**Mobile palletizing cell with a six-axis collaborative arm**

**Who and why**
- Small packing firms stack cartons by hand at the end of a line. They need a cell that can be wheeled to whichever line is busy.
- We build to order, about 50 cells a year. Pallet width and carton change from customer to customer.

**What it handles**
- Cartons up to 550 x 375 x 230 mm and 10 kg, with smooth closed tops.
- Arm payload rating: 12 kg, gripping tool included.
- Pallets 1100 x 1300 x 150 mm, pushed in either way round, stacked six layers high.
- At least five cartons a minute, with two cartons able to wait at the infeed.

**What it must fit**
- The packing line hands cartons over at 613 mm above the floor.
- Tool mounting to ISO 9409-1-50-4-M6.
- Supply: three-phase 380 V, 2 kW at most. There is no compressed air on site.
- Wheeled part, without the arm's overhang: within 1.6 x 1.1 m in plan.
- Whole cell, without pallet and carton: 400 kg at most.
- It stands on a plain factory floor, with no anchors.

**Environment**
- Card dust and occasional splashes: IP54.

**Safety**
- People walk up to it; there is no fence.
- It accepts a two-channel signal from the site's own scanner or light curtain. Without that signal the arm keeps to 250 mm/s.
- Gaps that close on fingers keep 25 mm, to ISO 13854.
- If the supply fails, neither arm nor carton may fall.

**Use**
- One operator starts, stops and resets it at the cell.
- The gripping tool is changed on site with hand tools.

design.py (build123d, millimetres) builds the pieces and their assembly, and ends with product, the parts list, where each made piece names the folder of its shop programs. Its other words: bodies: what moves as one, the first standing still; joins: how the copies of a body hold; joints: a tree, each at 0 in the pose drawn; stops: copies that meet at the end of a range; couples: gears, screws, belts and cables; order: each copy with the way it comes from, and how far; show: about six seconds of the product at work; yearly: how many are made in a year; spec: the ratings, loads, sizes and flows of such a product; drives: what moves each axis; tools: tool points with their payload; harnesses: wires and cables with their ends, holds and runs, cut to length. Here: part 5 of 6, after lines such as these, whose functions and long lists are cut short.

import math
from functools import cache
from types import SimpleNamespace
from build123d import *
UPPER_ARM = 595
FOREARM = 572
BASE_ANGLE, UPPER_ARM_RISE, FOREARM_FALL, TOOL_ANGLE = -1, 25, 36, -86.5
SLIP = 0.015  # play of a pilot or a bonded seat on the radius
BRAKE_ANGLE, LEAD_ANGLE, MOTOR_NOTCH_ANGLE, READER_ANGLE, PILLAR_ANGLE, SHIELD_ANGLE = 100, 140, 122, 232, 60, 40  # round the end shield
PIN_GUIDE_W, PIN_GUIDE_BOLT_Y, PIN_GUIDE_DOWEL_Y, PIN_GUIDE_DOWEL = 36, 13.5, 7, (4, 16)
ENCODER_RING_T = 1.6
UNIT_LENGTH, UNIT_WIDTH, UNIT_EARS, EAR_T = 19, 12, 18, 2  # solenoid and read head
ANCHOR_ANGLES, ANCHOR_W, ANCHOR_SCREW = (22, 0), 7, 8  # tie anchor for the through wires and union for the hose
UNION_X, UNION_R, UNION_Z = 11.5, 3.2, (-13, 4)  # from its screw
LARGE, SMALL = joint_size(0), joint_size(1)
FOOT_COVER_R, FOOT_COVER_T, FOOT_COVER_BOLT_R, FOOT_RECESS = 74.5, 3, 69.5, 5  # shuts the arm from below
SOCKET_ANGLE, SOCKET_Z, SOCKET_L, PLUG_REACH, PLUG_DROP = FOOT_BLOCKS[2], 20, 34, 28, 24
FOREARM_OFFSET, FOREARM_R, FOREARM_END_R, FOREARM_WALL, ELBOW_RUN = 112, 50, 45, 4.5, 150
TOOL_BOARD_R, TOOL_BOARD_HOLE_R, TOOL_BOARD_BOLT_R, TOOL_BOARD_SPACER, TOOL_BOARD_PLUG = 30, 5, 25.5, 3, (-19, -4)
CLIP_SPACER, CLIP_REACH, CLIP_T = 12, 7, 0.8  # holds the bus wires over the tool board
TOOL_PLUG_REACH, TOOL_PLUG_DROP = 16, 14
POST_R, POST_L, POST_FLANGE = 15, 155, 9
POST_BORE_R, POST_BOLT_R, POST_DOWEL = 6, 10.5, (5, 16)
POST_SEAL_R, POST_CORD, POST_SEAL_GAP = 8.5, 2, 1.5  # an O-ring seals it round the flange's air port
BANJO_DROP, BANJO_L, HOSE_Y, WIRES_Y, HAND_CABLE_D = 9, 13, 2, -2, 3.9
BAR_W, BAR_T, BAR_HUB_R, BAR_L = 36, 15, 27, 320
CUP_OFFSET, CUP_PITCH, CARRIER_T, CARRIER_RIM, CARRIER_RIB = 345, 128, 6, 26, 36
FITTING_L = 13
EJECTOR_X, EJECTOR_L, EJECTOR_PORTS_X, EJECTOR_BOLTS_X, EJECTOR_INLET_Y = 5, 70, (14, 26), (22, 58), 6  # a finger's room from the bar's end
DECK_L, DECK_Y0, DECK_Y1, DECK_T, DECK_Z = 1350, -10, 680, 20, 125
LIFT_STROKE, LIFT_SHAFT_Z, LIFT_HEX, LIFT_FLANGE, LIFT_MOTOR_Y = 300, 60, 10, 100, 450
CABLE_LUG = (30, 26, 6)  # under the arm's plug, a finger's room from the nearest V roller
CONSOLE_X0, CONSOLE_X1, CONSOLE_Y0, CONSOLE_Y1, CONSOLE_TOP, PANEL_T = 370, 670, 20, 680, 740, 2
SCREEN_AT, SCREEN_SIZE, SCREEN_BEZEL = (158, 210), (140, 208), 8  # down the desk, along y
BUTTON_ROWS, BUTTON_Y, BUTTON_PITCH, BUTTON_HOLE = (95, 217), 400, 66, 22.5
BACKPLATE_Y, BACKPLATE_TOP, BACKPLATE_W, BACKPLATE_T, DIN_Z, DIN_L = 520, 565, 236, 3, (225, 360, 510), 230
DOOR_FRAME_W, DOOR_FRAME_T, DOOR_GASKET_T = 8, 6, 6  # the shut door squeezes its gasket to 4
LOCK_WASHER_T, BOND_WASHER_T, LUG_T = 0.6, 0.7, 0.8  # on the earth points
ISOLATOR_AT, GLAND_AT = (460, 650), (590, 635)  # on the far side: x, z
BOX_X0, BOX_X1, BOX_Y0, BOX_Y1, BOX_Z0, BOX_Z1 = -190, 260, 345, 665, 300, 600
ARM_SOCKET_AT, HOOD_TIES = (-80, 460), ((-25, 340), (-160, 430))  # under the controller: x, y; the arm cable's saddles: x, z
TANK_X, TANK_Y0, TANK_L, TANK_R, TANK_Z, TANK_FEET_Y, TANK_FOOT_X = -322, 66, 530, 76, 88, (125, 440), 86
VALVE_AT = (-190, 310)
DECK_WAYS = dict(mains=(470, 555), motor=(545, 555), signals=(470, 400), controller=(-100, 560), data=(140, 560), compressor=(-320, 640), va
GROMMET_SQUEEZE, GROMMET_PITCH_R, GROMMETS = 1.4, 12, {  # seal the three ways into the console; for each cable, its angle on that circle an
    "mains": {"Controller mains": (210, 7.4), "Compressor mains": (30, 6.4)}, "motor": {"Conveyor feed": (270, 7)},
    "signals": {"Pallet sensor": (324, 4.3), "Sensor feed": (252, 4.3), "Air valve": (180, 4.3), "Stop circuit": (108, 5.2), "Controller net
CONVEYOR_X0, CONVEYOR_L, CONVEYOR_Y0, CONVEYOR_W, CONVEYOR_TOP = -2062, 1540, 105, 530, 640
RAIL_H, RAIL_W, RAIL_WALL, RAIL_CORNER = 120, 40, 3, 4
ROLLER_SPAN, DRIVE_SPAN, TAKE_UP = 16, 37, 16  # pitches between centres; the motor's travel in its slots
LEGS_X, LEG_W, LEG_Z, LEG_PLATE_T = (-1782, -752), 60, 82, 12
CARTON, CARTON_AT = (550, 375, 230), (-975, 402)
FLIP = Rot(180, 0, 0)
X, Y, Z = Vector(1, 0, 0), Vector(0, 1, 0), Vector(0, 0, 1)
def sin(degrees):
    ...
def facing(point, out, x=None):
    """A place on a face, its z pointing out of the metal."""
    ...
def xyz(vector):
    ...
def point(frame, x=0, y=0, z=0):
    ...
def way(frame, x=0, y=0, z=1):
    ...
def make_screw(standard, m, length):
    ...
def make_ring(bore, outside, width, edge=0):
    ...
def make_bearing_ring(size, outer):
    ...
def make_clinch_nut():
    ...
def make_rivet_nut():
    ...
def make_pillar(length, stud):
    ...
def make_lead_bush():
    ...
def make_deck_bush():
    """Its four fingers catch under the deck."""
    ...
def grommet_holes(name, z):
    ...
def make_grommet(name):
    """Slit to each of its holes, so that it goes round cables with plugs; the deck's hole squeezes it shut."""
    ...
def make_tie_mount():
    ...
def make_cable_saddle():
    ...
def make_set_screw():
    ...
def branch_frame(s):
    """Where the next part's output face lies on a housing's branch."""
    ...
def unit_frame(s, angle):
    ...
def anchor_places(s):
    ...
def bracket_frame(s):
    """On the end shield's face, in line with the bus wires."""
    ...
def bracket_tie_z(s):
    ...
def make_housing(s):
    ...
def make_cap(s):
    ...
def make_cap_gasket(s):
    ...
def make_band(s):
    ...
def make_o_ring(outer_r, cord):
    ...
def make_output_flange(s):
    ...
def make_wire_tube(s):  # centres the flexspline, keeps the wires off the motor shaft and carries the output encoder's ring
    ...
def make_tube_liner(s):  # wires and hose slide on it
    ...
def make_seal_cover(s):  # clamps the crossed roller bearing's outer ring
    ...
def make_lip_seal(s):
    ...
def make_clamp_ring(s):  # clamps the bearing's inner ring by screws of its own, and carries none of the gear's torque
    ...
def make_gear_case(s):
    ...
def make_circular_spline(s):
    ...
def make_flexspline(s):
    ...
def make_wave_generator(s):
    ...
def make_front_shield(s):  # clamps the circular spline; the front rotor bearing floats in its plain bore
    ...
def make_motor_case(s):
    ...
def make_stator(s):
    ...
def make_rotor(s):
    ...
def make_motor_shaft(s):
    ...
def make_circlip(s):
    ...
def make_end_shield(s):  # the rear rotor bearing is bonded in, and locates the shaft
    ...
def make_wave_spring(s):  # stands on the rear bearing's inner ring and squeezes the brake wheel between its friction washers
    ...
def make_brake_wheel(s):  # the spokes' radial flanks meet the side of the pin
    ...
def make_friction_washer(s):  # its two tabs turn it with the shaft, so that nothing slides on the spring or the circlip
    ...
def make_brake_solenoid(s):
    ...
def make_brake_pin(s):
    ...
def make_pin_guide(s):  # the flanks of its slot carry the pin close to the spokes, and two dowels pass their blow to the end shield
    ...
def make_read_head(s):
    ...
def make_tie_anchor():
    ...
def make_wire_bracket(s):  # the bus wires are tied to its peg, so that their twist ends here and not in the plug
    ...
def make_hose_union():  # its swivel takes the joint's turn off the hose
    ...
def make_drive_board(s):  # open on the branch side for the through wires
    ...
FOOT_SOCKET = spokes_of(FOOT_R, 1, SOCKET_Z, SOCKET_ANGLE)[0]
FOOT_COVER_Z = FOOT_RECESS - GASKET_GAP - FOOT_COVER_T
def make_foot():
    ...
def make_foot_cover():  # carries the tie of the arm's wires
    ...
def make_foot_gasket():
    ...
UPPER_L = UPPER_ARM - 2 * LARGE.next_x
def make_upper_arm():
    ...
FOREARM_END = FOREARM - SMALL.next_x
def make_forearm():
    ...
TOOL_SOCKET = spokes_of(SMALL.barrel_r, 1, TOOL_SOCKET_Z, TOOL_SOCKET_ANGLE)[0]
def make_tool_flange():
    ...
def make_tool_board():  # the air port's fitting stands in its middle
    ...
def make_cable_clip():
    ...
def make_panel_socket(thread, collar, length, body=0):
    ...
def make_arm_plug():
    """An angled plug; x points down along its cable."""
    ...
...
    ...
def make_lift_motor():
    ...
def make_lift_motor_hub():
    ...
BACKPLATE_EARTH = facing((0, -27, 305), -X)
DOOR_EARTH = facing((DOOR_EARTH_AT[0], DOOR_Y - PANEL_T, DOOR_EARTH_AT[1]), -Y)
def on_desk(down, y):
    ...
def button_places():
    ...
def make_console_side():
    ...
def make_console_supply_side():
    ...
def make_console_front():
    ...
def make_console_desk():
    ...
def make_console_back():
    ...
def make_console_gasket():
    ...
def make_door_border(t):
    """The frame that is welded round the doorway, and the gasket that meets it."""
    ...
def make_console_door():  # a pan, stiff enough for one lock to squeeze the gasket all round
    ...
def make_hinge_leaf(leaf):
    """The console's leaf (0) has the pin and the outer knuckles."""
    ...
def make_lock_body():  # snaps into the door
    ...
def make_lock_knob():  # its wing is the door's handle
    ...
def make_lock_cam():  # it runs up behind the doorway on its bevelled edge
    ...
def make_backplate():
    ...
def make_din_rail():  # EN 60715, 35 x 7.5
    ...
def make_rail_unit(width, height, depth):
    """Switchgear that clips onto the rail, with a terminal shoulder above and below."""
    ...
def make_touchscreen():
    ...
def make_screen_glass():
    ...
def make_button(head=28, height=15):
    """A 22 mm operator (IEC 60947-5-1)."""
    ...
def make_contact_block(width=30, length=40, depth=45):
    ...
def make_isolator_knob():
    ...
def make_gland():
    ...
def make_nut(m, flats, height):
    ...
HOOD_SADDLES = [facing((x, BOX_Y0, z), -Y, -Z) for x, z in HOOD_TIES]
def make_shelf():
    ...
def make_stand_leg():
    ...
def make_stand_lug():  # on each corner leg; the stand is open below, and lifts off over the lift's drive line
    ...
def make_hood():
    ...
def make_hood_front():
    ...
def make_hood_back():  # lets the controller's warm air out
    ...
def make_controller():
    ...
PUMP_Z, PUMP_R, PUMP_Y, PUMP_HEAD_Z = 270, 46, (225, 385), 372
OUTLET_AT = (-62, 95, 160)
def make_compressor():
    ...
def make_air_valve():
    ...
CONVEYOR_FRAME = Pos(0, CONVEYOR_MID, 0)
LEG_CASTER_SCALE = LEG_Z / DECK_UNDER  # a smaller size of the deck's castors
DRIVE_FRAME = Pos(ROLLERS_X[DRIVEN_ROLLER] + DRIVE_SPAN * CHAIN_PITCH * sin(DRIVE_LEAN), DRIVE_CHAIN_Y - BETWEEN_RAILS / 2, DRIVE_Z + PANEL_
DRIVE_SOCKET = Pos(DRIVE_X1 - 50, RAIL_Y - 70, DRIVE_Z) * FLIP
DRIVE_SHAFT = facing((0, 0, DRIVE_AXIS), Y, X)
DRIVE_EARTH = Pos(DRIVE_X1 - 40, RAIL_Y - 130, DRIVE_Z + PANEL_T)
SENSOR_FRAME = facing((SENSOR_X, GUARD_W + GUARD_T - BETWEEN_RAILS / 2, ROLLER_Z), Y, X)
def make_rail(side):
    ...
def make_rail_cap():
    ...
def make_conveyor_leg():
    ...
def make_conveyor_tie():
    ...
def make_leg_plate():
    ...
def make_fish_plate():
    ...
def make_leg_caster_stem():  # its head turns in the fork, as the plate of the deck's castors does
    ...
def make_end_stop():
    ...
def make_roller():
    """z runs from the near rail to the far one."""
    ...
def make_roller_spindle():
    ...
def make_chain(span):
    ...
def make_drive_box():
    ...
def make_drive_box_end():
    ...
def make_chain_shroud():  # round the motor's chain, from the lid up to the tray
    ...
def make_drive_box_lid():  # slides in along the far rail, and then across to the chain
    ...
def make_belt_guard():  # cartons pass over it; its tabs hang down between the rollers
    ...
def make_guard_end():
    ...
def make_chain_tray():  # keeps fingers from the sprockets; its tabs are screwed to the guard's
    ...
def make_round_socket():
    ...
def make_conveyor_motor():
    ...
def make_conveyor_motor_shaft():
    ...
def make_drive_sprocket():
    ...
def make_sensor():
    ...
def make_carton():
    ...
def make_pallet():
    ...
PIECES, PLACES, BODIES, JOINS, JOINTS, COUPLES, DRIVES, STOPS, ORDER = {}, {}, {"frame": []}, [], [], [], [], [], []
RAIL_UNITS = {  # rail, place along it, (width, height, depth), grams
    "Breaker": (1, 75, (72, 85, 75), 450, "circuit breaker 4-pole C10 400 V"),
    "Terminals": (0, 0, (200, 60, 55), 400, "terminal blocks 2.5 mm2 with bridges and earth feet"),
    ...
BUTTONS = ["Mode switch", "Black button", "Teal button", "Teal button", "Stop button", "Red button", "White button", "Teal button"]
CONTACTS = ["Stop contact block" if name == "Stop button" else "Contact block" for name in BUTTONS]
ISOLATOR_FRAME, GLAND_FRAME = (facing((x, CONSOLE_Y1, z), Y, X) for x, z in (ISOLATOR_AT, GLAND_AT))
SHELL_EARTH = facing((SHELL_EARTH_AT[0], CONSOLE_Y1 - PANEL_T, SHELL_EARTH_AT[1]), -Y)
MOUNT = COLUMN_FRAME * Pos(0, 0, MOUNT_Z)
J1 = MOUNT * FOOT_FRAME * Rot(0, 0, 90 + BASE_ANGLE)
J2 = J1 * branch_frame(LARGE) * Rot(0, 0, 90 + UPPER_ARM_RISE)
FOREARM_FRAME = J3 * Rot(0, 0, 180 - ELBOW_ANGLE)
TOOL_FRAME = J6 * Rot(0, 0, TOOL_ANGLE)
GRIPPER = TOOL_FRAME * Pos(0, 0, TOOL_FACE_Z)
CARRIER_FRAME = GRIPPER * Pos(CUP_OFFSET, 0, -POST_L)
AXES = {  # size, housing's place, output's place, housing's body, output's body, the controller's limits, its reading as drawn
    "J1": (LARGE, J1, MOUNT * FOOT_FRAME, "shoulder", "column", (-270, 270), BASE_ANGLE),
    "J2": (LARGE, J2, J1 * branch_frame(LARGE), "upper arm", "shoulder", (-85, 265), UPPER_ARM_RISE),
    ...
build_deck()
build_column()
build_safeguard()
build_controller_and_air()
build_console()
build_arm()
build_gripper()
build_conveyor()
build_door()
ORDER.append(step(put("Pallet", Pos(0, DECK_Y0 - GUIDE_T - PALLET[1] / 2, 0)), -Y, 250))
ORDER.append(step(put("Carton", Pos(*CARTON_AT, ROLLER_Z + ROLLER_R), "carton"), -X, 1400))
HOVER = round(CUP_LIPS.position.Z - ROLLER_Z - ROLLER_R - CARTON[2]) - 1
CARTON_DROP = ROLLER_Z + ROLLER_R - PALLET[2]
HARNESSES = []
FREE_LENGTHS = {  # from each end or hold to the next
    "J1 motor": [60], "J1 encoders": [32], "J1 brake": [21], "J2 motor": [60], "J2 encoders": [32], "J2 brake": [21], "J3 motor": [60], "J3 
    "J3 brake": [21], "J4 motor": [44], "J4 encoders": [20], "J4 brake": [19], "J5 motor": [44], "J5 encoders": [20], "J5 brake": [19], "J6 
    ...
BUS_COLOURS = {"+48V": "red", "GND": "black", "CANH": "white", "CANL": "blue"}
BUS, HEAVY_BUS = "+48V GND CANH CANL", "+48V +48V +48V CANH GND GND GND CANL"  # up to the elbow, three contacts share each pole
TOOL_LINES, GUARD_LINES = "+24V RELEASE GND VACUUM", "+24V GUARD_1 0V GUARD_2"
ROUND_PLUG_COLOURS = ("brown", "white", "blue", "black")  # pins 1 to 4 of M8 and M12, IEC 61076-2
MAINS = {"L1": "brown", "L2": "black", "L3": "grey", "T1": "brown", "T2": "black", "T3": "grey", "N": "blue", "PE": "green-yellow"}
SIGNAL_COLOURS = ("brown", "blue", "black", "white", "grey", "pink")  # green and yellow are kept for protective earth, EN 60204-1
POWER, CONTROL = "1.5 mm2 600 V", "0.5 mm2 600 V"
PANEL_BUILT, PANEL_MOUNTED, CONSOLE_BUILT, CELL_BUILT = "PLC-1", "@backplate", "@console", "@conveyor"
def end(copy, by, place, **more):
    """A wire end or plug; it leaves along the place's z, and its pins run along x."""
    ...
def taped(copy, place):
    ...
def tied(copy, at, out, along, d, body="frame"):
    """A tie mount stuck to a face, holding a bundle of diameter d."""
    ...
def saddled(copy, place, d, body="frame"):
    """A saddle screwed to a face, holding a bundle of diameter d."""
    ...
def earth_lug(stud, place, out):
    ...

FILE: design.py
def harness(name, after, ends, runs, holds=None, cover=None, **conductors):
    """runs: names of ends and shared holds, further holds, and points on the way."""
    holds, lengths, laid = dict(holds or {}), iter(FREE_LENGTHS.get(name, ())), []
    for run in runs:
        via = []
        for stop in run[:-1]:
            if isinstance(stop, dict):
                holds[f"h{len(holds) + 1}"], stop = stop, f"h{len(holds) + 1}"
            via += [stop, next(lengths, 0)] if isinstance(stop, str) else [list(stop)]
        laid.append({"via": via + run[-1:], **({"cover": cover} if cover else {})})
    HARNESSES.append({"name": name, "after": after, "ends": ends, "holds": holds, "runs": laid, **conductors})


def wires(a, b, cores, first=(1, 1)):
    return [[net, f"{a}.{first[0] + k}", f"{b}.{first[1] + k}", kind, amps] for k, (net, kind, amps) in enumerate(cores)]


def cable_of(kind, d, cores=(), a="a", b="b"):
    return {"kind": kind, "d": d, "from": a, "to": b, **({"cores": [[net, str(k), str(k), *rest] for k, (net, *rest) in enumerate(cores, 1)]} if cores else {})}


def leads(name, after, a, route, b, cores, cover=None):
    harness(name, after, {"a": a, "b": b}, [["a", *route, "b"]], cover=cover, wires=wires("a", "b", cores))


def cable(name, after, a, route, b, kind="PU hose 4x2.5", d=4, cores=()):
    harness(name, after, {"a": a, "b": b}, [["a", *route, "b"]], cables=[cable_of(kind, d, cores)])


def bus(nets, amps, power, signal="AWG26 flex PTFE"):
    pins = nets.split()
    return [(net, f"{signal} {BUS_COLOURS[net]}", 0.05) if net.startswith("CAN") else (net, f"{power} {BUS_COLOURS[net]}", round(amps / pins.count(net), 1)) for net in pins]


def mains(nets, amps, size=""):
    return [(net, f"{size} {MAINS[net]}".strip(), amps * (net != "PE")) for net in nets.split()]


def signals(nets, size="", amps=0.1):
    return [(net, f"{size} {colour}".strip(), amps) for net, colour in zip(nets.split(), SIGNAL_COLOURS)]


def joint_copy(axis, name):
    return f"{AXES[axis][0].tag} {name}-{(int(axis[1]) - 1) % 3 + 1}"


def board_plug(axis, ref, **more):
    return {"board": joint_copy(axis, "drive board"), "ref": ref, "after": "@" + axis, **more}


def union_port(axis, upper):
    s, at = AXES[axis][:2]
    return end(f"Hose union-{axis[1]}", "fitting", at * anchor_places(s)[1] * Pos(UNION_X, 0, UNION_Z[upper]) * (Pos() if upper else FLIP))


def through_joint(axis, hose=False):
    """From under the cap, down the wire tube and out of the output flange; the wires are tied to their bracket on the way."""
    s, at = AXES[axis][:2]
    if hose:
        return [point(at, *p) for p in ((s.case_r / 2, 0, s.ceiling_z - 4), (s.bundle_y, -s.bundle_y / 2, s.ring_top_z), (0, -s.bundle_y, s.motor_z))]
    peg = at * bracket_frame(s) * Pos(0, 0, bracket_tie_z(s))
    tie = {"tie": joint_copy(axis, "wire bracket"), "at": point(peg), "along": way(at), "after": "@" + axis}
    return [point(peg, z=4)] * (s is SMALL) + [tie, point(at, 0, s.bundle_y, s.motor_z)]


def through_branch(axis, hose=False):
    """From the tie anchor or the hose's union on the end shield, down beside the motor and out of the branch."""
    s, at = AXES[axis][:2]
    anchor = at * anchor_places(s)[hose] * Pos(ANCHOR_SCREW + (3 if s is LARGE else 2.3), 0, ANCHOR_W / 2)
    tie = {"tie": f"Tie anchor-{axis[1]}", "at": point(anchor), "along": way(anchor), "after": joint_copy(axis, "drive board")}
    beside = [point(anchor, 4, 0, 2 * UNION_Z[0])] if hose else [point(anchor, 2.5, 0, s.board_pillar - 2), tie, point(anchor, 3, 0, -s.case_r / 2)]
    return [*beside, point(at, s.next_x - 4, -4 if hose else 4, s.branch_z + 2)]


def along_links(hose=False):
    """The ways through the upper arm, where the line is taped to the wall, and through the forearm."""
    side = -1 if hose else 1
    walls = [J2 * branch_frame(LARGE) * Pos(0, side * (LARGE.spigot_bore_r - 3), z) for z in (80, UPPER_L - 80)]
    forearm = [point(FOREARM_FRAME, x, -10 * side, z - FOREARM_OFFSET) for x, z in ((25, 25), (ELBOW_RUN, 0), (FOREARM_END - 75, 0))]
    return [{**taped("Upper arm-1", place), "after": "@upper arm"} for place in walls], forearm

def wire_arm():
    for k, (axis, (s, at, *_)) in enumerate(AXES.items()):
        def notch(angle, inset):
            return [point(at * Rot(0, 0, angle), s.board_r - inset, 0, s.board_z + z) for z in (-3, 3)]

        def tail(copy, angle, top, behind, shift=0):
            """Where a unit's own leads leave it, behind or on top, and their way round the board's edge."""
            place = at * unit_frame(s, angle) * Pos(shift, 0) * (facing((UNIT_LENGTH, 0, top / 2), X, Y) if behind else facing((UNIT_LENGTH - 1.5, 0, top), Z, Y))
            return end(copy, "lead", place, pitch=1), notch(angle, 1.5)[not behind:]

        size = "AWG16 PTFE" if s is LARGE else "AWG20 PTFE"
        winding = at * Rot(0, 0, LEAD_ANGLE) * Pos(s.lead_r, 0, s.rear_ball_z - 1) * Rot(0, 0, 90)
        leads(f"{axis} motor", "@" + axis, end(joint_copy(axis, "stator"), "lead", winding, pitch=2), [point(winding, z=s.shield + 5), *notch(MOTOR_NOTCH_ANGLE, 3)],
              board_plug(axis, "J3", fitted_in_place=True), [(net, f"{size} {colour}", s.motor_amps) for net, colour in zip("WVU", ("black", "white", "red"))])
        cable(f"{axis} encoders", "@" + axis, *tail(joint_copy(axis, "read head"), READER_ANGLE, s.ring_top_z + 0.5 - s.deck_z, s is LARGE), board_plug(axis, "J4"),
              "ribbon 6-way 1.0 pitch", 0.75, signals("+5V GND ENC_A ENC_B RS485_A RS485_B"))
        leads(f"{axis} brake", "@" + axis, *tail(f"{s.brake} solenoid-{k % 3 + 1}", BRAKE_ANGLE, 2 * s.pin_height, False, s.guide_l), board_plug(axis, "J5"),
              signals("+12V BRAKE", "AWG28 PTFE", round(s.brake_watts / 12, 2)))

    def tool_plug(ref, **more):
        return {"board": "Tool board-1", "ref": ref, **more}

    inlet = MOUNT * FOOT_SOCKET * Pos(0, 0, -2 - SOCKET_L) * FLIP
    relief = [tied("Foot cover-1", point(inlet, SOCKET_Z - FOOT_COVER_Z - FOOT_COVER_T, 30, 58), Z, way(inlet), LARGE.bundle_d, "column"), point(inlet, 0, 12, 88)]
    eye = PLACES["Cable clip"][0] * facing((-CLIP_REACH, 0, SMALL.bundle_d / 2 + CLIP_T), Y)
    loop = [point(TOOL_FRAME, 10, -3, -12), point(TOOL_FRAME, 16, 10, -14), {"by": "Cable clip-1", "at": point(eye), "along": way(eye), "after": "@tool flange"}]
    (upper, fore), heavy, light = along_links(), bus(HEAVY_BUS, LARGE.bus_amps, "AWG18 flex PTFE"), bus(BUS, SMALL.bus_amps, "AWG20 flex PTFE")
    for name, a, route, b, cores in (
            ("foot to J1", end("Base socket-1", "lead", inlet * Pos(0, 3, 0), pitch=1.8), relief + through_joint("J1")[::-1], board_plug("J1", "J1", fitted_in_place=True), heavy),
            ("J1 to J2", board_plug("J1", "J2"), through_branch("J1") + through_joint("J2")[::-1], board_plug("J2", "J1", fitted_in_place=True), heavy),
            ("J2 to J3", board_plug("J2", "J2"), through_branch("J2") + upper + through_branch("J3")[::-1], board_plug("J3", "J2", fitted_in_place=True), heavy),
            ("J3 to J4", board_plug("J3", "J6"), through_joint("J3") + fore + through_branch("J4")[::-1], board_plug("J4", "J2"), [("FUSED>+48V", *light[0][1:]), *light[1:]]),
            ("J4 to J5", board_plug("J4", "J1"), through_joint("J4") + through_branch("J5")[::-1], board_plug("J5", "J2"), light),
            ("J5 to J6", board_plug("J5", "J1"), through_joint("J5") + through_branch("J6")[::-1], board_plug("J6", "J2"), light),
            ("J6 to tool", board_plug("J6", "J1"), through_joint("J6") + loop, tool_plug("J1"), light)):
        leads(f"Bus {name}", a.get("on") or a["after"], a, route, b, cores, "twisted" if name in ("J2 to J3", "J3 to J4") else None)
    tool_lines = list(zip(TOOL_LINES.split(), ROUND_PLUG_COLOURS))
    leads("Tool socket", "Tool board-1", end("Tool socket-1", "lead", TOOL_FRAME * TOOL_SOCKET * Pos(0, 0, -15) * FLIP * Rot(0, 0, 90), pitch=1.25), [], tool_plug("J2"),
          [(net, f"AWG28 PTFE {colour}", 0.1) for net, colour in tool_lines])

    def along_bar(y):
        """In the bar's groove, level with the ejector's ports."""
        return [taped("Gripper bar-1", GRIPPER * facing((x, y, 4 - POST_L - BAR_T), X)) for x in (70, 190, 310)]

    def ejector_port(by, y):
        return end("Ejector-1", by, CARRIER_FRAME * facing((EJECTOR_X, y, 4 - BAR_T), -X, Y))

    upper, fore = along_links(hose=True)
    bore, branch = ({axis: way_through(axis, hose=True) for axis in AXES} for way_through in (through_joint, through_branch))
    for name, a, route, b in (  # one length for each connection, so that a module comes off with its hose
            ("foot to J1", end("Base socket-1", "fitting", inlet * Pos(0, -3, 0)), [point(inlet, 0, -3, 25), point(J1, 0, -LARGE.bundle_y, 0), *bore["J1"][::-1]], union_port("J1", True)),
            ("J1 to J2", union_port("J1", False), branch["J1"] + bore["J2"][::-1], union_port("J2", True)),
            ("J2 to J3", union_port("J2", False), branch["J2"] + upper + branch["J3"][::-1], union_port("J3", False)),
            ("J3 to J4", union_port("J3", True), bore["J3"] + fore + branch["J4"][::-1], union_port("J4", False)),
            ("J4 to J5", union_port("J4", True), bore["J4"] + branch["J5"][::-1], union_port("J5", False)),
            ("J5 to J6", union_port("J5", True), bore["J5"] + branch["J6"][::-1], union_port("J6", False)),
            ("J6 to flange", union_port("J6", True), bore["J6"], end("Flange fitting-1", "fitting", PLACES["Flange fitting"][0] * Pos(0, 0, FITTING_L)))):
        cable(f"Hose {name}", "@" + name[:2] if name[:2] in AXES else a["on"], a, route, b, "PU hose 3x2", 3)
    cable("Hand hose", "Banjo-1", end("Banjo-1", "fitting", GRIPPER * facing((BANJO_L, 0, -POST_L - BANJO_DROP), X)), along_bar(HOSE_Y),
          ejector_port("fitting", EJECTOR_INLET_Y), "PU hose 3x2", 3)
    ties = [{"tie": "Gripper post-1", "at": point(GRIPPER * Rot(0, 0, angle), POST_R + HAND_CABLE_D / 2, 0, z), "along": list(-Z)} for angle, z in ((25, -80), (-7, -135))]
    cable("Hand", "Banjo-1", end("Tool socket-1", "M8 4", PLACES["Tool plug"][0] * facing((TOOL_PLUG_DROP, 0, TOOL_PLUG_REACH), X), drawn="Tool plug-1", after="Tool plug-1"),
          ties + along_bar(WIRES_Y), ejector_port("JST PA 4", -EJECTOR_INLET_Y), "4x0.14 cable", HAND_CABLE_D, [(*line, 0.07) for line in tool_lines])
    for k, stem in enumerate(stem_places(0), 1):
        x, side = EJECTOR_PORTS_X[stem.position.X > 0], math.copysign(1, stem.position.Y)
        cable(f"Cup hose {k}", "@hand", end("Ejector-1", "fitting", CARRIER_FRAME * facing((x, side * BAR_W / 2, -BAR_T / 2), Y * side)), [],
              end(f"Hose fitting-{k}", "fitting", PLACES["Hose fitting"][k - 1] * Pos(0, 0, FITTING_L)))


def terminal(unit, along, side, by="ferrule", pitch=5, depth=30):
    """A row of terminals on the upper (side 1) or lower (-1) shoulder of a unit on the rail."""
    height = RAIL_UNITS[unit][2][1]
    return end(f"{unit}-1", by, PLACES[unit][0] * facing((along, side * height / 2, depth), Y * side, X), **({"pitch": pitch} if by == "ferrule" else {}))


def wire_panel():
    """The backplate is wired on the bench."""
    rails, riser = [("+24V", f"{CONTROL} red", 0.5), ("0V", f"{CONTROL} blue", 0.5)], tied("Backplate-1", (628, BACKPLATE_Y, 325), Y, Z, 6.6)
    for name, a, route, b, cores in (
            ("Breaker to terminals", terminal("Breaker", 0, -1, pitch=17), [], terminal("Terminals", 75, 1), mains("L1 L2 L3 N", 6, POWER)),
            ("Supply feed", terminal("Terminals", 0, 1), [], terminal("Power supply", 5, -1), mains("L3 N PE", 0.4, POWER)),
            ("Contactor feed", terminal("Terminals", -88, 1), [riser, (627, BACKPLATE_Y + 20, 420)], terminal("Contactor", 0, 1, pitch=8), mains("L1 L2 L3", 0.4, POWER)),
            ("Contactor to terminals", terminal("Contactor", 8, -1, pitch=8), [], terminal("Terminals", -32, 1), mains("T1 T2 T3", 0.4, POWER)),
            ("Backplate earth", terminal("Terminals", 27, 1, depth=12), [], earth_lug("Earth stud-1", BACKPLATE_FRAME * BACKPLATE_EARTH, -Z), mains("PE", 0, POWER)),
            ("PLC supply", terminal("Power supply", -8, 1), [], terminal("PLC", 22, -1), rails),
            ("Safety relay supply", terminal("Power supply", 8, 1, depth=55), [], terminal("Safety relay", -12, -1, depth=55), rails)):
        leads(name, PANEL_BUILT, a, route, b, cores)
    harness("Contactor control", PANEL_BUILT,
            {"plc": terminal("PLC", -40, -1, depth=55), "safety": terminal("Safety relay", 0, -1, depth=78), "coil": terminal("Contactor", 0, 1, depth=68)},
            [["safety", "fork", "coil"], ["fork", "plc"]], {"fork": {"at": [535, BACKPLATE_Y + 85, 432], "along": list(X)}},
            wires=[[net, a, b, f"{CONTROL} {colour}", 0.2] for net, a, b, colour in (
                ("CONVEY", "plc.1", "safety.1", "black"), ("COIL", "safety.2", "coil.1", "black"), ("0V", "plc.2", "coil.2", "blue"), ("Y1", "safety.3", "coil.3", "white"),
                ("Y2", "safety.4", "coil.4", "grey"), ("+24V", "plc.3", "safety.5", "red"), ("READY", "plc.4", "safety.6", "pink"))])


def wire_console():
    """What joins the shell to the backplate is connected through the doorway."""
    def isolator(side):
        return end("Isolator-1", "ferrule", facing((ISOLATOR_AT[0] + 30 * side, CONSOLE_Y1 - 45, ISOLATOR_AT[1]), X * side, -Z), pitch=9)

    cable("Mains", CONSOLE_BUILT, {"by": "open", "at": point(GLAND_FRAME, z=70), "out": way(GLAND_FRAME, z=-1)},
          [{"by": "Gland-1", "at": point(GLAND_FRAME, z=7), "along": way(GLAND_FRAME)}], isolator(1), "5x1.5 cable 600 V", 9.8, mains("L1 L2 L3 N PE", 6))
    side, wall = CONSOLE_X0 + 16, CONSOLE_X0 + PANEL_T
    harness("Feed", CONSOLE_BUILT, {"isolator": isolator(-1), "breaker": terminal("Breaker", 0, 1, pitch=17), "earth": terminal("Terminals", 95, 1)},
            [["isolator", (side, 620, 620), "fork", "breaker"], ["fork", (side, 560, 330), "earth"]], {"fork": tied("Console back-1", (wall, 580, 500), X, -Z, 8.6)}, "ties",
            wires=wires("isolator", "breaker", mains("L1 L2 L3 N", 6, POWER)) + wires("isolator", "earth", mains("PE", 0, POWER), (5, 1)))
    for name, after, a, route, lug in (
            ("Deck", PANEL_MOUNTED, terminal("Terminals", -92, -1), [], earth_lug("Earth screw-1", DECK_EARTH, -Y)),
            ("Shell", CONSOLE_BUILT, terminal("Terminals", 5, -1), [(520, 620, 150)], earth_lug("Earth stud-2", SHELL_EARTH, X)),
            ("Door", "@door", terminal("Terminals", 45, 1), [(460, 590, 295), (400, 615, 300), tied("Console back-1", (wall, 630, 265), X, -Z, 3.2), (415, 655, 205)], earth_lug("Earth stud-4", DOOR_EARTH, -Z))):
        leads(f"{name} earth", after, a, route, lug, mains("PE", 0, POWER + " flex"))

    screen = CONSOLE_FRAME * on_desk(*SCREEN_AT) * Pos(0, 0, -34) * FLIP
    leads("Screen supply", "Touchscreen-1", end("Touchscreen-1", "pluggable 3.81 2", screen * Pos(-10, -60, 0)), [(535, 400, 600)],
          {**terminal("PLC", 18, 1, depth=18), "after": CONSOLE_BUILT}, [("+24V", f"{CONTROL} red", 0.4), ("0V", f"{CONTROL} blue", 0.4)], "twisted")
    cable("Screen network", "Touchscreen-1", end("Touchscreen-1", "RJ45", screen * Pos(25, -60, 0)), [(560, 400, 590)],
          {**terminal("PLC", -5, 1, "RJ45", depth=18), "after": CONSOLE_BUILT}, "Cat6 slim patch cable", 3.6)

    middle, stop, reset = sum(BUTTON_ROWS) / 2, BUTTONS.index("Stop button"), BUTTONS.index("White button")
    desk = [CONSOLE_FRAME * on_desk(middle, BUTTON_Y + (k + 0.5) * BUTTON_PITCH) * Pos(0, 0, -PANEL_T) for k in range(4)]
    holds = {f"t{k}": tied("Console desk-1", place.position, way(place, z=-1), Y, 7) for k, place in enumerate(desk)}
    ends = {f"b{k}": end(f"{block}-{CONTACTS[:k + 1].count(block)}", "ferrule", CONSOLE_FRAME * place * facing((20 - 40 * (k > 3), 0, -PANEL_T - 22), X * (1 - 2 * (k > 3)), Y), pitch=6)
            for k, (block, place) in enumerate(zip(CONTACTS, button_places()))}
    panel = {"plc": terminal("PLC", 10, 1, pitch=3.5, depth=55), "safety": terminal("Safety relay", 0, 1, depth=60)}
    inputs = [k for k in range(len(BUTTONS)) if k not in (stop, reset)]
    common = [*[f"b{k}" for k in sorted(inputs, key=lambda k: k % 4)], "plc"]  # looped from block to block in twin ferrules
    harness("Buttons", "Gland nut-2", {**ends, **{name: {**row, "after": CONSOLE_BUILT} for name, row in panel.items()}},
            [*[[f"b{k}", f"t{k % 4}"] for k in range(len(BUTTONS))], ["t0", "t1", "t2", "t3", (566, 650, 679), (566, 650, 660), (566, 615, 652), (548, 580, 620), "plc"],
             ["t3", (565, 650, 679), (544, 650, 670), (538, 615, 660), (510, 588, 632), (450, 582, 622), "safety"]], holds, "ties",
            wires=[["+24V", f"{a}.1", f"{b}.1", "AWG24 red", 0.06] for a, b in zip(common, common[1:])]
            + [[f"IN{n}", f"b{k}.2", f"plc.{n + 1}", "AWG24 blue", 0.01] for n, k in enumerate(inputs, 1)]
            + wires(f"b{stop}", "safety", signals("S11 S12 S21 S22", "AWG24", 0.03)) + wires(f"b{reset}", "safety", signals("S33 S34", "AWG24", 0.03), (1, 5)))


def wire_cell():
    """The cables under the deck are laid before the console's shell goes on."""
    def down(name, dx=0):
        x, y = DECK_WAYS[name]
        return [(x + dx, y, DECK_Z + 10), (x + dx, y, DECK_UNDER - 5)]

    def deck_cable(name, a, before, behind, b, kind, cores=()):
        """Out of the console through its grommet, and along the underside of the deck."""
        grommet = next(way_out for way_out, cables in GROMMETS.items() if name in cables)
        hole = grommet_holes(grommet, DECK_Z - 4)[name]
        sealed = {"by": f"{grommet.title()} grommet-1", "at": point(Pos(*DECK_WAYS[grommet]) * hole.places[0]), "along": list(-Z)}
        cable(name, PANEL_MOUNTED, a, [*before, sealed, *[saddled("Deck-1", place, hole.d) for place in deck_saddles(name)], *behind], b, kind, hole.d, cores)

    def signal_cable(name, a, behind, b, kind, cores=()):
        """Over the top of the backplate and down its back, away from the mains."""
        x, back = a["at"][0], BACKPLATE_Y - BACKPLATE_T
        over = [(x, back - 5, BACKPLATE_TOP + 45), (x, back - 28, BACKPLATE_TOP), tied("Backplate-1", (x, back, 440), -Y, -Z, GROMMETS["signals"][name][1])]
        deck_cable(name, a, over, behind, b, kind, cores)

    def controller(by, name, dx=0):
        x, y = DECK_WAYS[name]
        return end("Controller-1", by, facing((x + dx, y, BOX_Z0), -Z, X))

    def leg(z):
        return tied("Conveyor leg-3", (LEGS_X[1], CONVEYOR_Y0 + RAIL_W, z), Y, Z, 4.3)

    def sensor_plug(out, mate):
        return {"by": "M12 4", "at": [LEGS_X[1], CONVEYOR_Y0 + RAIL_W + 10, 230], "out": list(out), "mates": mate, "after": CELL_BUILT}

    deck_cable("Controller mains", terminal("Terminals", 59, -1), [], down("controller")[::-1], controller("C13", "controller"),
               "3x1.5 cable 600 V", mains("L1 N PE", 5.3))
    deck_cable("Compressor mains", terminal("Terminals", 41, -1), [], [*down("compressor")[::-1], point(TANK_FRAME, 0, TANK_L + 10, PUMP_Z - 40)],
               end("Compressor-1", "lead", TANK_FRAME * facing((0, PUMP_Y[1] + 50, PUMP_Z), Y, X), pitch=2), "3x1 cable 600 V", mains("L2 N PE", 2.8))
    socket = CONVEYOR_FRAME * DRIVE_SOCKET  # the conveyor's two cables unplug when the cell is wheeled away
    deck_cable("Conveyor feed", terminal("Terminals", -29.5, -1), [], [(-690, 510, 100), (-740, 520, 160)],
               end("Conveyor socket-1", "M12 power 4", socket * Pos(0, 0, 8), after=CELL_BUILT), "4x1 cable 600 V", mains("T1 T2 T3 PE", 0.4))
    back, box_earth = socket * Pos(0, 0, -10) * FLIP, CONVEYOR_FRAME * DRIVE_EARTH
    harness("Conveyor motor", "@conveyor motor",
            {"socket": end("Conveyor socket-1", "screw", back, pitch=3), "box": earth_lug("Earth stud-3", box_earth, -X),
             "motor": end("Conveyor motor-1", "lead", CONVEYOR_FRAME * DRIVE_FRAME * DRIVE_SHAFT * Pos(0, 0, 270), pitch=3)},
            [["socket", "fork", "motor"], ["fork", "box"]], {"fork": {"at": xyz(back.position + Vector(-35, -10, 45)), "along": list(-X)}},
            wires=wires("socket", "motor", mains("T1 T2 T3", 0.4, "1 mm2 600 V")) + [wire for to in ("socket", "motor") for wire in wires("box", to, mains("PE", 0, "1 mm2 600 V"), (1, 4))])
    thin, sensing = "3x0.25 cable", signals("+24V 0V CARTON")
    signal_cable("Sensor feed", terminal("PLC", -55, 1, depth=18), [(-695, 195, 105)], sensor_plug(-Z, "Carton sensor.a"), thin, sensing)
    cable("Carton sensor", CELL_BUILT, sensor_plug(Z, "Sensor feed.b"), [leg(320), leg(440), point(CONVEYOR_FRAME * SENSOR_FRAME, 0, 60, 10)],
          end("Carton sensor-1", "lead", CONVEYOR_FRAME * SENSOR_FRAME * facing((0, 9, 10), Y, X), pitch=1.5), thin, 4.3, sensing)
    signal_cable("Pallet sensor", terminal("PLC", -32, 1, depth=18), [],
                 end("Pallet sensor-1", "lead", PALLET_SENSOR * facing((0, 9, 10), Y, X), pitch=1.5), thin, signals("+24V 0V PALLET"))
    signal_cable("Air valve", terminal("PLC", 60, 1, depth=18), down("valve")[1:],
                 end("Air valve-1", "lead", VALVE_FRAME * facing((52, 0, 20), X, Y), pitch=1.5), thin, signals("SUCK 0V SHUT"))
    signal_cable("Stop circuit", terminal("Safety relay", 0, 1, depth=18), [(200, 460, 85), *down("data", -8)[::-1]],
                 controller("M12 4", "data", -15), "4x0.34 cable", signals("STOP_1A STOP_1B STOP_2A STOP_2B"))
    signal_cable("Controller network", terminal("PLC", 38, 1, "RJ45", depth=18), [(230, 480, 85), *down("data", 8)[::-1]], controller("RJ45", "data", 15), "Cat6")
    cable("Safeguard", PANEL_MOUNTED, {**controller("M12 4", "data", 45), "keyed": "B-coded, the stop circuit's is A-coded"}, [],
          end("Safeguard socket-1", "lead", SOCKET_BRACKET_FRAME * GUARD_SOCKET * Pos(0, 0, -10) * FLIP, pitch=1.5), "4x0.34 cable", 5.2,
          [(net, colour, 0.3) for net, colour in zip(GUARD_LINES.split(), ROUND_PLUG_COLOURS)])
    cable("Lift motor", PANEL_MOUNTED, controller("M12 power 4", "controller", 80), [], end("Lift motor-1", "lead", LIFT_MOTOR_FRAME * facing((-20, 38, 50), Y, X), pitch=2),
          "4x1.5 screened cable", 8, bus(BUS, 9, "1.5 mm2", "0.75 mm2"))  # a hybrid cable, with CAN on a screened pair

    plug, lug = MOUNT * ARM_CABLE_START, COLUMN_FRAME * CABLE_LUG_FRAME * Pos(0, 0, CABLE_LUG[2])
    (x, y, _), (rise_x, _), (foot_x, foot_z), wall = point(plug), *HOOD_TIES, BOX_Y0 - 12
    harness("Arm cable", CELL_BUILT, {"arm": end("Base socket-1", "push-pull 5", plug, drawn="Arm plug-1", amps=25, mm2=4),
                                      "controller": end("Controller-1", "M23 4", facing((*ARM_SOCKET_AT, BOX_Z0), -Z, X)),
                                      "valve": end("Air valve-1", "fitting", VALVE_FRAME * Pos(0, 0, 28))},
            [["arm", saddled("Cable lug-1", lug, 15, "column"), (x, y, 700), (x, y, 290), ((x + foot_x) / 2, (y + wall) / 2, 185), (foot_x, wall, 290), "foot of the loop",
              ((foot_x + rise_x) / 2, wall, foot_z + 80), saddled("Hood front-1", HOOD_SADDLES[0], 11), ((rise_x + ARM_SOCKET_AT[0]) / 2, (wall + ARM_SOCKET_AT[1]) / 2, 165), "controller"],
             ["foot of the loop", (foot_x - 20, wall - 15, foot_z + 40), (VALVE_AT[0] - 10, VALVE_AT[1], 400), "valve"]],
            {"foot of the loop": saddled("Hood front-1", HOOD_SADDLES[1], 15)},
            cables=[cable_of("4x4 screened robot cable", 11, bus(BUS, LARGE.bus_amps, "4 mm2", "0.5 mm2"), "controller", "arm"),  # a hybrid cable, with CAN on a screened pair
                    cable_of("PU hose 4x2.5", 4, (), "valve", "arm")])
    cable("Air supply", PANEL_MOUNTED, end("Compressor-1", "fitting", TANK_FRAME * Pos(OUTLET_AT) * facing((-22, 25, 0), -X)),
          [point(TANK_FRAME, *p) for p in ((-110, 130, 120), (-100, 160, 15), (0, 170, 4), (95, 185, 10))], end("Air valve-1", "fitting", VALVE_FRAME * facing((0, -12, 14), -Y)))


wire_arm()
wire_panel()
wire_console()
wire_cell()


def over_carton(drop, swing=0):
    """The axes for cups that stand plumb over the carton's middle, so far below their height as drawn, and swung round the column with it."""
    wrist_link = SMALL.branch_z + SMALL.next_x
    tool, aside = Vector(CARTON_AT) + X * CUP_OFFSET - COLUMN_FRAME.position, FOREARM_OFFSET + wrist_link - LARGE.next_x
    out = math.sqrt(tool.length ** 2 - aside ** 2)
    base = math.degrees(math.atan2(-tool.Y, -tool.X) - math.atan2(aside, out))
    reach, height = out + wrist_link, UPPER_ARM * sin(UPPER_ARM_RISE) - FOREARM * sin(FOREARM_FALL) - drop
    span, slope = math.hypot(reach, height), math.degrees(math.atan2(height, reach))
    rise, fall = (math.degrees(math.acos((a * a + span * span - b * b) / (2 * a * span))) for a, b in ((UPPER_ARM, FOREARM), (FOREARM, UPPER_ARM)))
    shoulder, wrist = rise + slope - UPPER_ARM_RISE, fall - slope - FOREARM_FALL
    angles = {"J1": base + swing - BASE_ANGLE, "J2": shoulder, "J3": -shoulder - wrist, "J4": wrist, "J6": -base - TOOL_ANGLE}
    return {axis: round(angle, 3) for axis, angle in angles.items()}


def setting_down(share):
    """Column and arm on their way down to the pallet, with the carton under the cups."""
    lift = (1 - share) * LIFT_STROKE / 2
    return {**over_carton(HOVER + share * CARTON_DROP, 90), "lift": lift, "carton.slide": lift - share * CARTON_DROP}


def copies(name, piece):
    return [place * piece for place in PLACES[name]]


if __name__ == "__main__":
    assembly = Compound(children=[
        *copies("Large housing", make_housing(LARGE)),  # Large housing
        *copies("Large cap", make_cap(LARGE)),  # Large cap
        *copies("Large output flange", make_output_flange(LARGE)),  # Large output flange
        *copies("Large seal cover", make_seal_cover(LARGE)),  # Large seal cover
        *copies("Large gear case", make_gear_case(LARGE)),  # Large gear case
        *copies("Large front shield", make_front_shield(LARGE)),  # Large front shield
        *copies("Large motor case", make_motor_case(LARGE)),  # Large motor case
        *copies("Large end shield", make_end_shield(LARGE)),  # Large end shield
        *copies("Large motor shaft", make_motor_shaft(LARGE)),  # Large motor shaft
        *copies("Large clamp ring", make_clamp_ring(LARGE)),  # Large clamp ring
        *copies("Large wire tube", make_wire_tube(LARGE)),  # Large wire tube
        *copies("Large brake wheel", make_brake_wheel(LARGE)),  # Large brake wheel
        *copies("Large friction washer", make_friction_washer(LARGE)),  # Large friction washer
        *copies("Large wire bracket", make_wire_bracket(LARGE)),  # Large wire bracket
        *copies("Large tube liner", make_tube_liner(LARGE)),  # Large tube liner
        *copies("Large cap gasket", make_cap_gasket(LARGE)),  # Large cap gasket
        *copies("Large band", make_band(LARGE)),  # Large band
        *copies("Large drive board", make_drive_board(LARGE)),  # Large drive board
        *copies("Large circular spline", make_circular_spline(LARGE)),  # Large circular spline
        *copies("Large flexspline", make_flexspline(LARGE)),  # Large flexspline
        *copies("Large wave generator", make_wave_generator(LARGE)),  # Large wave generator
        *copies("Large stator", make_stator(LARGE)),  # Large stator
        *copies("Large rotor", make_rotor(LARGE)),  # Large rotor
        *copies("Large read head", make_read_head(LARGE)),  # Large read head
        *copies("Large motor encoder ring", make_ring(2 * LARGE.shaft_end_r, 2 * LARGE.shaft_end_r + 6, ENCODER_RING_T)),  # Large motor encoder ring
        *copies("Large output encoder ring", make_ring(2 * (LARGE.tube_r + SLIP), LARGE.tube_ball[1] - 1, ENCODER_RING_T)),  # Large output encoder ring
        *copies("Large output bearing inner", make_bearing_ring(LARGE.cross, outer=False)),  # Large output bearing inner
        *copies("Large output bearing outer", make_bearing_ring(LARGE.cross, outer=True)),  # Large output bearing outer
        *copies("Large rotor bearing inner", make_bearing_ring(LARGE.ball, outer=False)),  # Large rotor bearing inner
        *copies("Large rotor bearing outer", make_bearing_ring(LARGE.ball, outer=True)),  # Large rotor bearing outer
        *copies("Large tube bearing inner", make_bearing_ring(LARGE.tube_ball, outer=False)),  # Large tube bearing inner
        *copies("Large tube bearing outer", make_bearing_ring(LARGE.tube_ball, outer=True)),  # Large tube bearing outer
        *copies("Large lip seal", make_lip_seal(LARGE)),  # Large lip seal
        *copies("Large circlip", make_circlip(LARGE)),  # Large circlip
        *copies("Large wave spring", make_wave_spring(LARGE)),  # Large wave spring
        *copies("Large drive pin", make_ring(0, *LARGE.drive_pin, 0.5)),  # Large drive pin
        *copies("Large O-ring", make_o_ring(LARGE.socket_r, LARGE.cord)),  # Large O-ring
        *copies("Large board pillar", make_pillar(LARGE.board_pillar, LARGE.board_stud)),  # Large board pillar
        *copies("Large cap pillar", make_pillar(LARGE.cap_pillar, LARGE.cap_stud)),  # Large cap pillar
        *copies("Small housing", make_housing(SMALL)),  # Small housing
        *copies("Small cap", make_cap(SMALL)),  # Small cap
        *copies("Small output flange", make_output_flange(SMALL)),  # Small output flange
        *copies("Small seal cover", make_seal_cover(SMALL)),  # Small seal cover
        *copies("Small gear case", make_gear_case(SMALL)),  # Small gear case
        *copies("Small front shield", make_front_shield(SMALL)),  # Small front shield
        *copies("Small motor case", make_motor_case(SMALL)),  # Small motor case
        *copies("Small end shield", make_end_shield(SMALL)),  # Small end shield
        *copies("Small motor shaft", make_motor_shaft(SMALL)),  # Small motor shaft
        *copies("Small clamp ring", make_clamp_ring(SMALL)),  # Small clamp ring
        *copies("Small wire tube", make_wire_tube(SMALL)),  # Small wire tube
        *copies("Small brake wheel", make_brake_wheel(SMALL)),  # Small brake wheel
        *copies("Small friction washer", make_friction_washer(SMALL)),  # Small friction washer
        *copies("Small wire bracket", make_wire_bracket(SMALL)),  # Small wire bracket
        *copies("Small tube liner", make_tube_liner(SMALL)),  # Small tube liner
        *copies("Small cap gasket", make_cap_gasket(SMALL)),  # Small cap gasket
        *copies("Small band", make_band(SMALL)),  # Small band
        *copies("Small drive board", make_drive_board(SMALL)),  # Small drive board
        *copies("Small circular spline", make_circular_spline(SMALL)),  # Small circular spline
        *copies("Small flexspline", make_flexspline(SMALL)),  # Small flexspline
        *copies("Small wave generator", make_wave_generator(SMALL)),  # Small wave generator
        *copies("Small stator", make_stator(SMALL)),  # Small stator
        *copies("Small rotor", make_rotor(SMALL)),  # Small rotor
        *copies("Small read head", make_read_head(SMALL)),  # Small read head
        *copies("Small motor encoder ring", make_ring(2 * SMALL.shaft_end_r, 2 * SMALL.shaft_end_r + 6, ENCODER_RING_T)),  # Small motor encoder ring
        *copies("Small output encoder ring", make_ring(2 * (SMALL.tube_r + SLIP), SMALL.tube_ball[1] - 1, ENCODER_RING_T)),  # Small output encoder ring
        *copies("Small output bearing inner", make_bearing_ring(SMALL.cross, outer=False)),  # Small output bearing inner
        *copies("Small output bearing outer", make_bearing_ring(SMALL.cross, outer=True)),  # Small output bearing outer
        *copies("Small rotor bearing inner", make_bearing_ring(SMALL.ball, outer=False)),  # Small rotor bearing inner
        *copies("Small rotor bearing outer", make_bearing_ring(SMALL.ball, outer=True)),  # Small rotor bearing outer
        *copies("Small tube bearing inner", make_bearing_ring(SMALL.tube_ball, outer=False)),  # Small tube bearing inner
        *copies("Small tube bearing outer", make_bearing_ring(SMALL.tube_ball, outer=True)),  # Small tube bearing outer
        *copies("Small lip seal", make_lip_seal(SMALL)),  # Small lip seal
        *copies("Small circlip", make_circlip(SMALL)),  # Small circlip
        *copies("Small wave spring", make_wave_spring(SMALL)),  # Small wave spring
        *copies("Small drive pin", make_ring(0, *SMALL.drive_pin, 0.5)),  # Small drive pin
        *copies("Small O-ring", make_o_ring(SMALL.socket_r, SMALL.cord)),  # Small O-ring
        *copies("Small board pillar", make_pillar(SMALL.board_pillar, SMALL.board_stud)),  # Small board pillar
        *copies("Small cap pillar", make_pillar(SMALL.cap_pillar, SMALL.cap_stud)),  # Small cap pillar
        *copies("Foot", make_foot()),  # Foot
        *copies("Foot cover", make_foot_cover()),  # Foot cover
        *copies("Foot gasket", make_foot_gasket()),  # Foot gasket
        *copies("Forearm", make_forearm()),  # Forearm
        *copies("Upper arm", make_upper_arm()),  # Upper arm
        *copies("Tool flange", make_tool_flange()),  # Tool flange
        *copies("Tool board", make_tool_board()),  # Tool board
        *copies("Gripper post", make_gripper_post()),  # Gripper post
        *copies("Gripper bar", make_gripper_bar()),  # Gripper bar
        *copies("Cup carrier", make_cup_carrier()),  # Cup carrier
        *copies("End stop", make_end_stop()),  # End stop
        *copies("Cup stem", make_cup_stem()),  # Cup stem
        *copies("Stem nut", make_stem_nut()),  # Stem nut
        *copies("Deck", make_deck()),  # Deck
        *copies("Outer column", make_outer_column()),  # Outer column
        *copies("Column plate", make_column_plate()),  # Column plate
        *copies("Gusset", make_gusset()),  # Gusset
        *copies("Top plate", make_top_plate()),  # Top plate
        *copies("Roller cheek", make_roller_cheek()),  # Roller cheek
        *copies("Inner column", make_inner_column()),  # Inner column
        *copies("Column wiper", make_column_wiper()),  # Column wiper
        *copies("Column felt", make_column_felt()),  # Column felt
        *copies("Shelf", make_shelf()),  # Shelf
        *copies("Stand leg", make_stand_leg()),  # Stand leg

        *copies("Stand lug", make_stand_lug()),  # Stand lug
        *copies("Hood", make_hood()),  # Hood
        *copies("Hood front", make_hood_front()),  # Hood front
        *copies("Hood back", make_hood_back()),  # Hood back
        *copies("Pallet stop", make_pallet_stop()),  # Pallet stop
        *copies("Pallet guide", make_pallet_guide()),  # Pallet guide
        *copies("Left pallet guide", make_left_pallet_guide()),  # Left pallet guide
        *copies("Guide arm", make_guide_arm()),  # Guide arm
        *copies("Roller axle", make_roller_axle()),  # Roller axle
        *copies("Lift shaft", make_lift_shaft()),  # Lift shaft
        *copies("Lift stub", make_lift_stub()),  # Lift stub
        *copies("Shaft guard", make_shaft_guard()),  # Shaft guard
        *copies("Cable lug", make_cable_lug()),  # Cable lug
        *copies("Console side", make_console_side()),  # Console side
        *copies("Console supply side", make_console_supply_side()),  # Console supply side
        *copies("Console front", make_console_front()),  # Console front
        *copies("Console desk", make_console_desk()),  # Console desk
        *copies("Console back", make_console_back()),  # Console back
        *copies("Console door", make_console_door()),  # Console door
        *copies("Door frame", make_door_border(DOOR_FRAME_T)),  # Door frame
        *copies("Door gasket", make_door_border(DOOR_GASKET_T)),  # Door gasket
        *copies("Console gasket", make_console_gasket()),  # Console gasket
        *copies("Socket bracket", make_socket_bracket()),  # Socket bracket
        *copies("Backplate", make_backplate()),  # Backplate
        *copies("Near rail", make_rail(-1)),  # Near rail
        *copies("Far rail", make_rail(1)),  # Far rail
        *copies("Conveyor leg", make_conveyor_leg()),  # Conveyor leg
        *copies("Conveyor tie", make_conveyor_tie()),  # Conveyor tie
        *copies("Leg plate", make_leg_plate()),  # Leg plate
        *copies("Fish plate", make_fish_plate()),  # Fish plate
        *copies("Rail cap", make_rail_cap()),  # Rail cap
        *copies("Drive box", make_drive_box()),  # Drive box
        *copies("Drive box end", make_drive_box_end()),  # Drive box end
        *copies("Drive box lid", make_drive_box_lid()),  # Drive box lid
        *copies("Belt guard", make_belt_guard()),  # Belt guard
        *copies("Guard end", make_guard_end()),  # Guard end
        *copies("Chain tray", make_chain_tray()),  # Chain tray
        *copies("Chain shroud", make_chain_shroud()),  # Chain shroud
        *copies("Brake solenoid", make_brake_solenoid(SMALL)),  # Brake solenoid
        *copies("Brake pin", make_brake_pin(SMALL)),  # Brake pin
        *copies("Large brake solenoid", make_brake_solenoid(LARGE)),  # Large brake solenoid
        *copies("Large brake pin", make_brake_pin(LARGE)),  # Large brake pin
        *copies("Pin guide", make_pin_guide(LARGE)),  # Pin guide
        *copies("Guide dowel", make_ring(0, *PIN_GUIDE_DOWEL, 0.4)),  # Guide dowel
        *copies("Base socket", make_panel_socket(20, 26, 10, SOCKET_L)),  # Base socket
        *copies("Arm plug", make_arm_plug()),  # Arm plug
        *copies("Tool socket", make_panel_socket(12, 16, 12)),  # Tool socket
        *copies("Tool plug", make_tool_plug()),  # Tool plug
        *copies("Flange fitting", make_hose_fitting()),  # Flange fitting
        *copies("Banjo", make_banjo()),  # Banjo
        *copies("Post O-ring", make_o_ring(POST_SEAL_R, POST_CORD)),  # Post O-ring
        *copies("Cable clip", make_cable_clip()),  # Cable clip
        *copies("Clip spacer", make_ring(3.2, 6, CLIP_SPACER)),  # Clip spacer
        *copies("Cup nipple", make_cup_nipple()),  # Cup nipple
        *copies("Suction cup", make_suction_cup()),  # Suction cup
        *copies("Hose fitting", make_hose_fitting()),  # Hose fitting
        *copies("Ejector", make_ejector()),  # Ejector
        *copies("Caster plate", make_caster_plate()),  # Caster plate
        *copies("Caster fork", make_caster_fork()),  # Caster fork
        *copies("Caster wheel", make_caster_wheel()),  # Caster wheel
        *copies("V roller", make_v_roller()),  # V roller
        *copies("V roller hub", make_v_roller_hub()),  # V roller hub
        *copies("Lift cylinder", make_lift_cylinder()),  # Lift cylinder
        *copies("Lift rod", make_lift_rod()),  # Lift rod
        *copies("Lift screw", make_lift_screw()),  # Lift screw
        *copies("Lift worm", make_lift_worm()),  # Lift worm
        *copies("Lift motor", make_lift_motor()),  # Lift motor
        *copies("Lift motor hub", make_lift_motor_hub()),  # Lift motor hub
        *copies("Lift coupling", make_lift_coupling()),  # Lift coupling
        *copies("Fixed leaf", make_hinge_leaf(0)),  # Fixed leaf
        *copies("Door leaf", make_hinge_leaf(1)),  # Door leaf
        *copies("Lock body", make_lock_body()),  # Lock body
        *copies("Lock knob", make_lock_knob()),  # Lock knob
        *copies("Lock cam", make_lock_cam()),  # Lock cam
        *copies("Controller", make_controller()),  # Controller
        *copies("Compressor", make_compressor()),  # Compressor
        *copies("Air valve", make_air_valve()),  # Air valve
        *copies("Touchscreen", make_touchscreen()),  # Touchscreen
        *copies("Screen glass", make_screen_glass()),  # Screen glass
        *copies("DIN rail", make_din_rail()),  # DIN rail
        *copies("Breaker", make_rail_unit(*RAIL_UNITS["Breaker"][2])),  # Breaker
        *copies("Terminals", make_rail_unit(*RAIL_UNITS["Terminals"][2])),  # Terminals
        *copies("Contactor", make_rail_unit(*RAIL_UNITS["Contactor"][2])),  # Contactor
        *copies("Power supply", make_rail_unit(*RAIL_UNITS["Power supply"][2])),  # Power supply
        *copies("Safety relay", make_rail_unit(*RAIL_UNITS["Safety relay"][2])),  # Safety relay
        *copies("PLC", make_rail_unit(*RAIL_UNITS["PLC"][2])),  # PLC
        *copies("Mode switch", make_button(16, 12)),  # Mode switch
        *copies("Black button", make_button()),  # Black button
        *copies("Teal button", make_button()),  # Teal button
        *copies("Red button", make_button()),  # Red button
        *copies("White button", make_button()),  # White button
        *copies("Stop button", make_button(30, 17)),  # Stop button
        *copies("Isolator knob", make_isolator_knob()),  # Isolator knob
        *copies("Contact block", make_contact_block()),  # Contact block
        *copies("Stop contact block", make_contact_block()),  # Stop contact block
        *copies("Isolator", make_contact_block(50, 60, 60)),  # Isolator
        *copies("Gland", make_gland()),  # Gland
        *copies("Gland nut", make_nut(20, 26, 6)),  # Gland nut
        *copies("Roller", make_roller()),  # Roller
        *copies("Roller spindle", make_roller_spindle()),  # Roller spindle
        *copies("Roller chain", make_chain(ROLLER_SPAN)),  # Roller chain
        *copies("Drive chain", make_chain(DRIVE_SPAN)),  # Drive chain
        *copies("Drive sprocket", make_drive_sprocket()),  # Drive sprocket
        *copies("Conveyor motor", make_conveyor_motor()),  # Conveyor motor
        *copies("Conveyor motor shaft", make_conveyor_motor_shaft()),  # Conveyor motor shaft
        *copies("Conveyor socket", make_round_socket()),  # Conveyor socket
        *copies("Safeguard socket", make_round_socket()),  # Safeguard socket
        *copies("Rivet nut", make_rivet_nut()),  # Rivet nut
        *copies("Leg caster stem", make_leg_caster_stem()),  # Leg caster stem
        *copies("Leg caster fork", make_caster_fork().scale(LEG_CASTER_SCALE)),  # Leg caster fork
        *copies("Leg caster wheel", make_caster_wheel().scale(LEG_CASTER_SCALE)),  # Leg caster wheel
        *copies("Deck bush", make_deck_bush()),  # Deck bush
        *copies("Mains grommet", make_grommet("mains")),  # Mains grommet
        *copies("Motor grommet", make_grommet("motor")),  # Motor grommet
        *copies("Signals grommet", make_grommet("signals")),  # Signals grommet
        *copies("Lead bush", make_lead_bush()),  # Lead bush
        *copies("Earth lock washer", make_ring(5.3, 10, LOCK_WASHER_T)),  # Earth lock washer
        *copies("Bonding washer", make_ring(6.4, 11, BOND_WASHER_T)),  # Bonding washer
        *copies("Tie anchor", make_tie_anchor()),  # Tie anchor
        *copies("Hose union", make_hose_union()),  # Hose union
        *copies("Board spacer", make_ring(3.2, 6, TOOL_BOARD_SPACER)),  # Board spacer
        *copies("Cable saddle", make_cable_saddle()),  # Cable saddle
        *copies("Tie mount", make_tie_mount()),  # Tie mount
        *copies("Carton sensor", make_sensor()),  # Carton sensor
        *copies("Pallet sensor", make_sensor()),  # Pallet sensor
        *copies("Carton", make_carton()),  # Carton
        *copies("Pallet", make_pallet()),  # Pallet
        *copies("Foot dowel", make_ring(0, 8, 20, 0.5)),  # Foot dowel
        *copies("Tool dowel", make_ring(0, 6, 12, 0.5)),  # Tool dowel
        *copies("Post dowel", make_ring(0, *POST_DOWEL, 0.5)),  # Post dowel
        *copies("Clinch nut", make_clinch_nut()),  # Clinch nut
        *copies("Earth screw", make_screw("ISO7380", 5, 10)),  # Earth screw
        *copies("Earth stud", make_ring(0, 5, 12)),  # Earth stud
        *copies("Earth nut", make_nut(5, 8, 4.7)),  # Earth nut
        *copies("Set screw", make_set_screw()),  # Set screw
        *copies("Button screw M3x6", make_screw("ISO7380", 3, 6)),  # Button screw M3x6
        *copies("Button screw M5x10", make_screw("ISO7380", 5, 10)),  # Button screw M5x10
        *copies("Button screw M5x10 black", make_screw("ISO7380", 5, 10)),  # Button screw M5x10 black
        *copies("Button screw M6x12", make_screw("ISO7380", 6, 12)),  # Button screw M6x12
        *copies("Button screw M6x16", make_screw("ISO7380", 6, 16)),  # Button screw M6x16
        *copies("Button screw M6x20", make_screw("ISO7380", 6, 20)),  # Button screw M6x20
        *copies("Button screw M8x16", make_screw("ISO7380", 8, 16)),  # Button screw M8x16
        *copies("Cap screw M2.5x8", make_screw("ISO4762", 2.5, 8)),  # Cap screw M2.5x8
        *copies("Cap screw M2.5x40", make_screw("ISO4762", 2.5, 40)),  # Cap screw M2.5x40
        *copies("Cap screw M3x10", make_screw("ISO4762", 3, 10)),  # Cap screw M3x10
        *copies("Cap screw M3x16", make_screw("ISO4762", 3, 16)),  # Cap screw M3x16
        *copies("Cap screw M3x25", make_screw("ISO4762", 3, 25)),  # Cap screw M3x25
        *copies("Cap screw M3x30", make_screw("ISO4762", 3, 30)),  # Cap screw M3x30
        *copies("Cap screw M3x60", make_screw("ISO4762", 3, 60)),  # Cap screw M3x60
        *copies("Cap screw M4x20", make_screw("ISO4762", 4, 20)),  # Cap screw M4x20
        *copies("Cap screw M4x25", make_screw("ISO4762", 4, 25)),  # Cap screw M4x25
        *copies("Cap screw M4x35", make_screw("ISO4762", 4, 35)),  # Cap screw M4x35
        *copies("Cap screw M5x16", make_screw("ISO4762", 5, 16)),  # Cap screw M5x16
        *copies("Cap screw M5x30", make_screw("ISO4762", 5, 30)),  # Cap screw M5x30
        *copies("Cap screw M5x35", make_screw("ISO4762", 5, 35)),  # Cap screw M5x35
        *copies("Cap screw M6x45", make_screw("ISO4762", 6, 45)),  # Cap screw M6x45
        *copies("Cap screw M8x25", make_screw("ISO4762", 8, 25)),  # Cap screw M8x25
        *copies("Cap screw M12x35 black", make_screw("ISO4762", 12, 35)),  # Cap screw M12x35 black
        *copies("Countersunk screw M2.5x8", make_screw("ISO10642", 2.5, 8)),  # Countersunk screw M2.5x8
        *copies("Countersunk screw M3x10", make_screw("ISO10642", 3, 10)),  # Countersunk screw M3x10
        *copies("Countersunk screw M3x12", make_screw("ISO10642", 3, 12)),  # Countersunk screw M3x12
        *copies("Countersunk screw M4x12", make_screw("ISO10642", 4, 12)),  # Countersunk screw M4x12
        *copies("Countersunk screw M5x10", make_screw("ISO10642", 5, 10)),  # Countersunk screw M5x10
        *copies("Countersunk screw M5x12", make_screw("ISO10642", 5, 12)),  # Countersunk screw M5x12
        *copies("Countersunk screw M5x16", make_screw("ISO10642", 5, 16)),  # Countersunk screw M5x16
        *copies("Countersunk screw M5x25", make_screw("ISO10642", 5, 25)),  # Countersunk screw M5x25
        *copies("Countersunk screw M6x20", make_screw("ISO10642", 6, 20)),  # Countersunk screw M6x20
        *copies("Countersunk screw M8x30", make_screw("ISO10642", 8, 30)),  # Countersunk screw M8x30
    ])
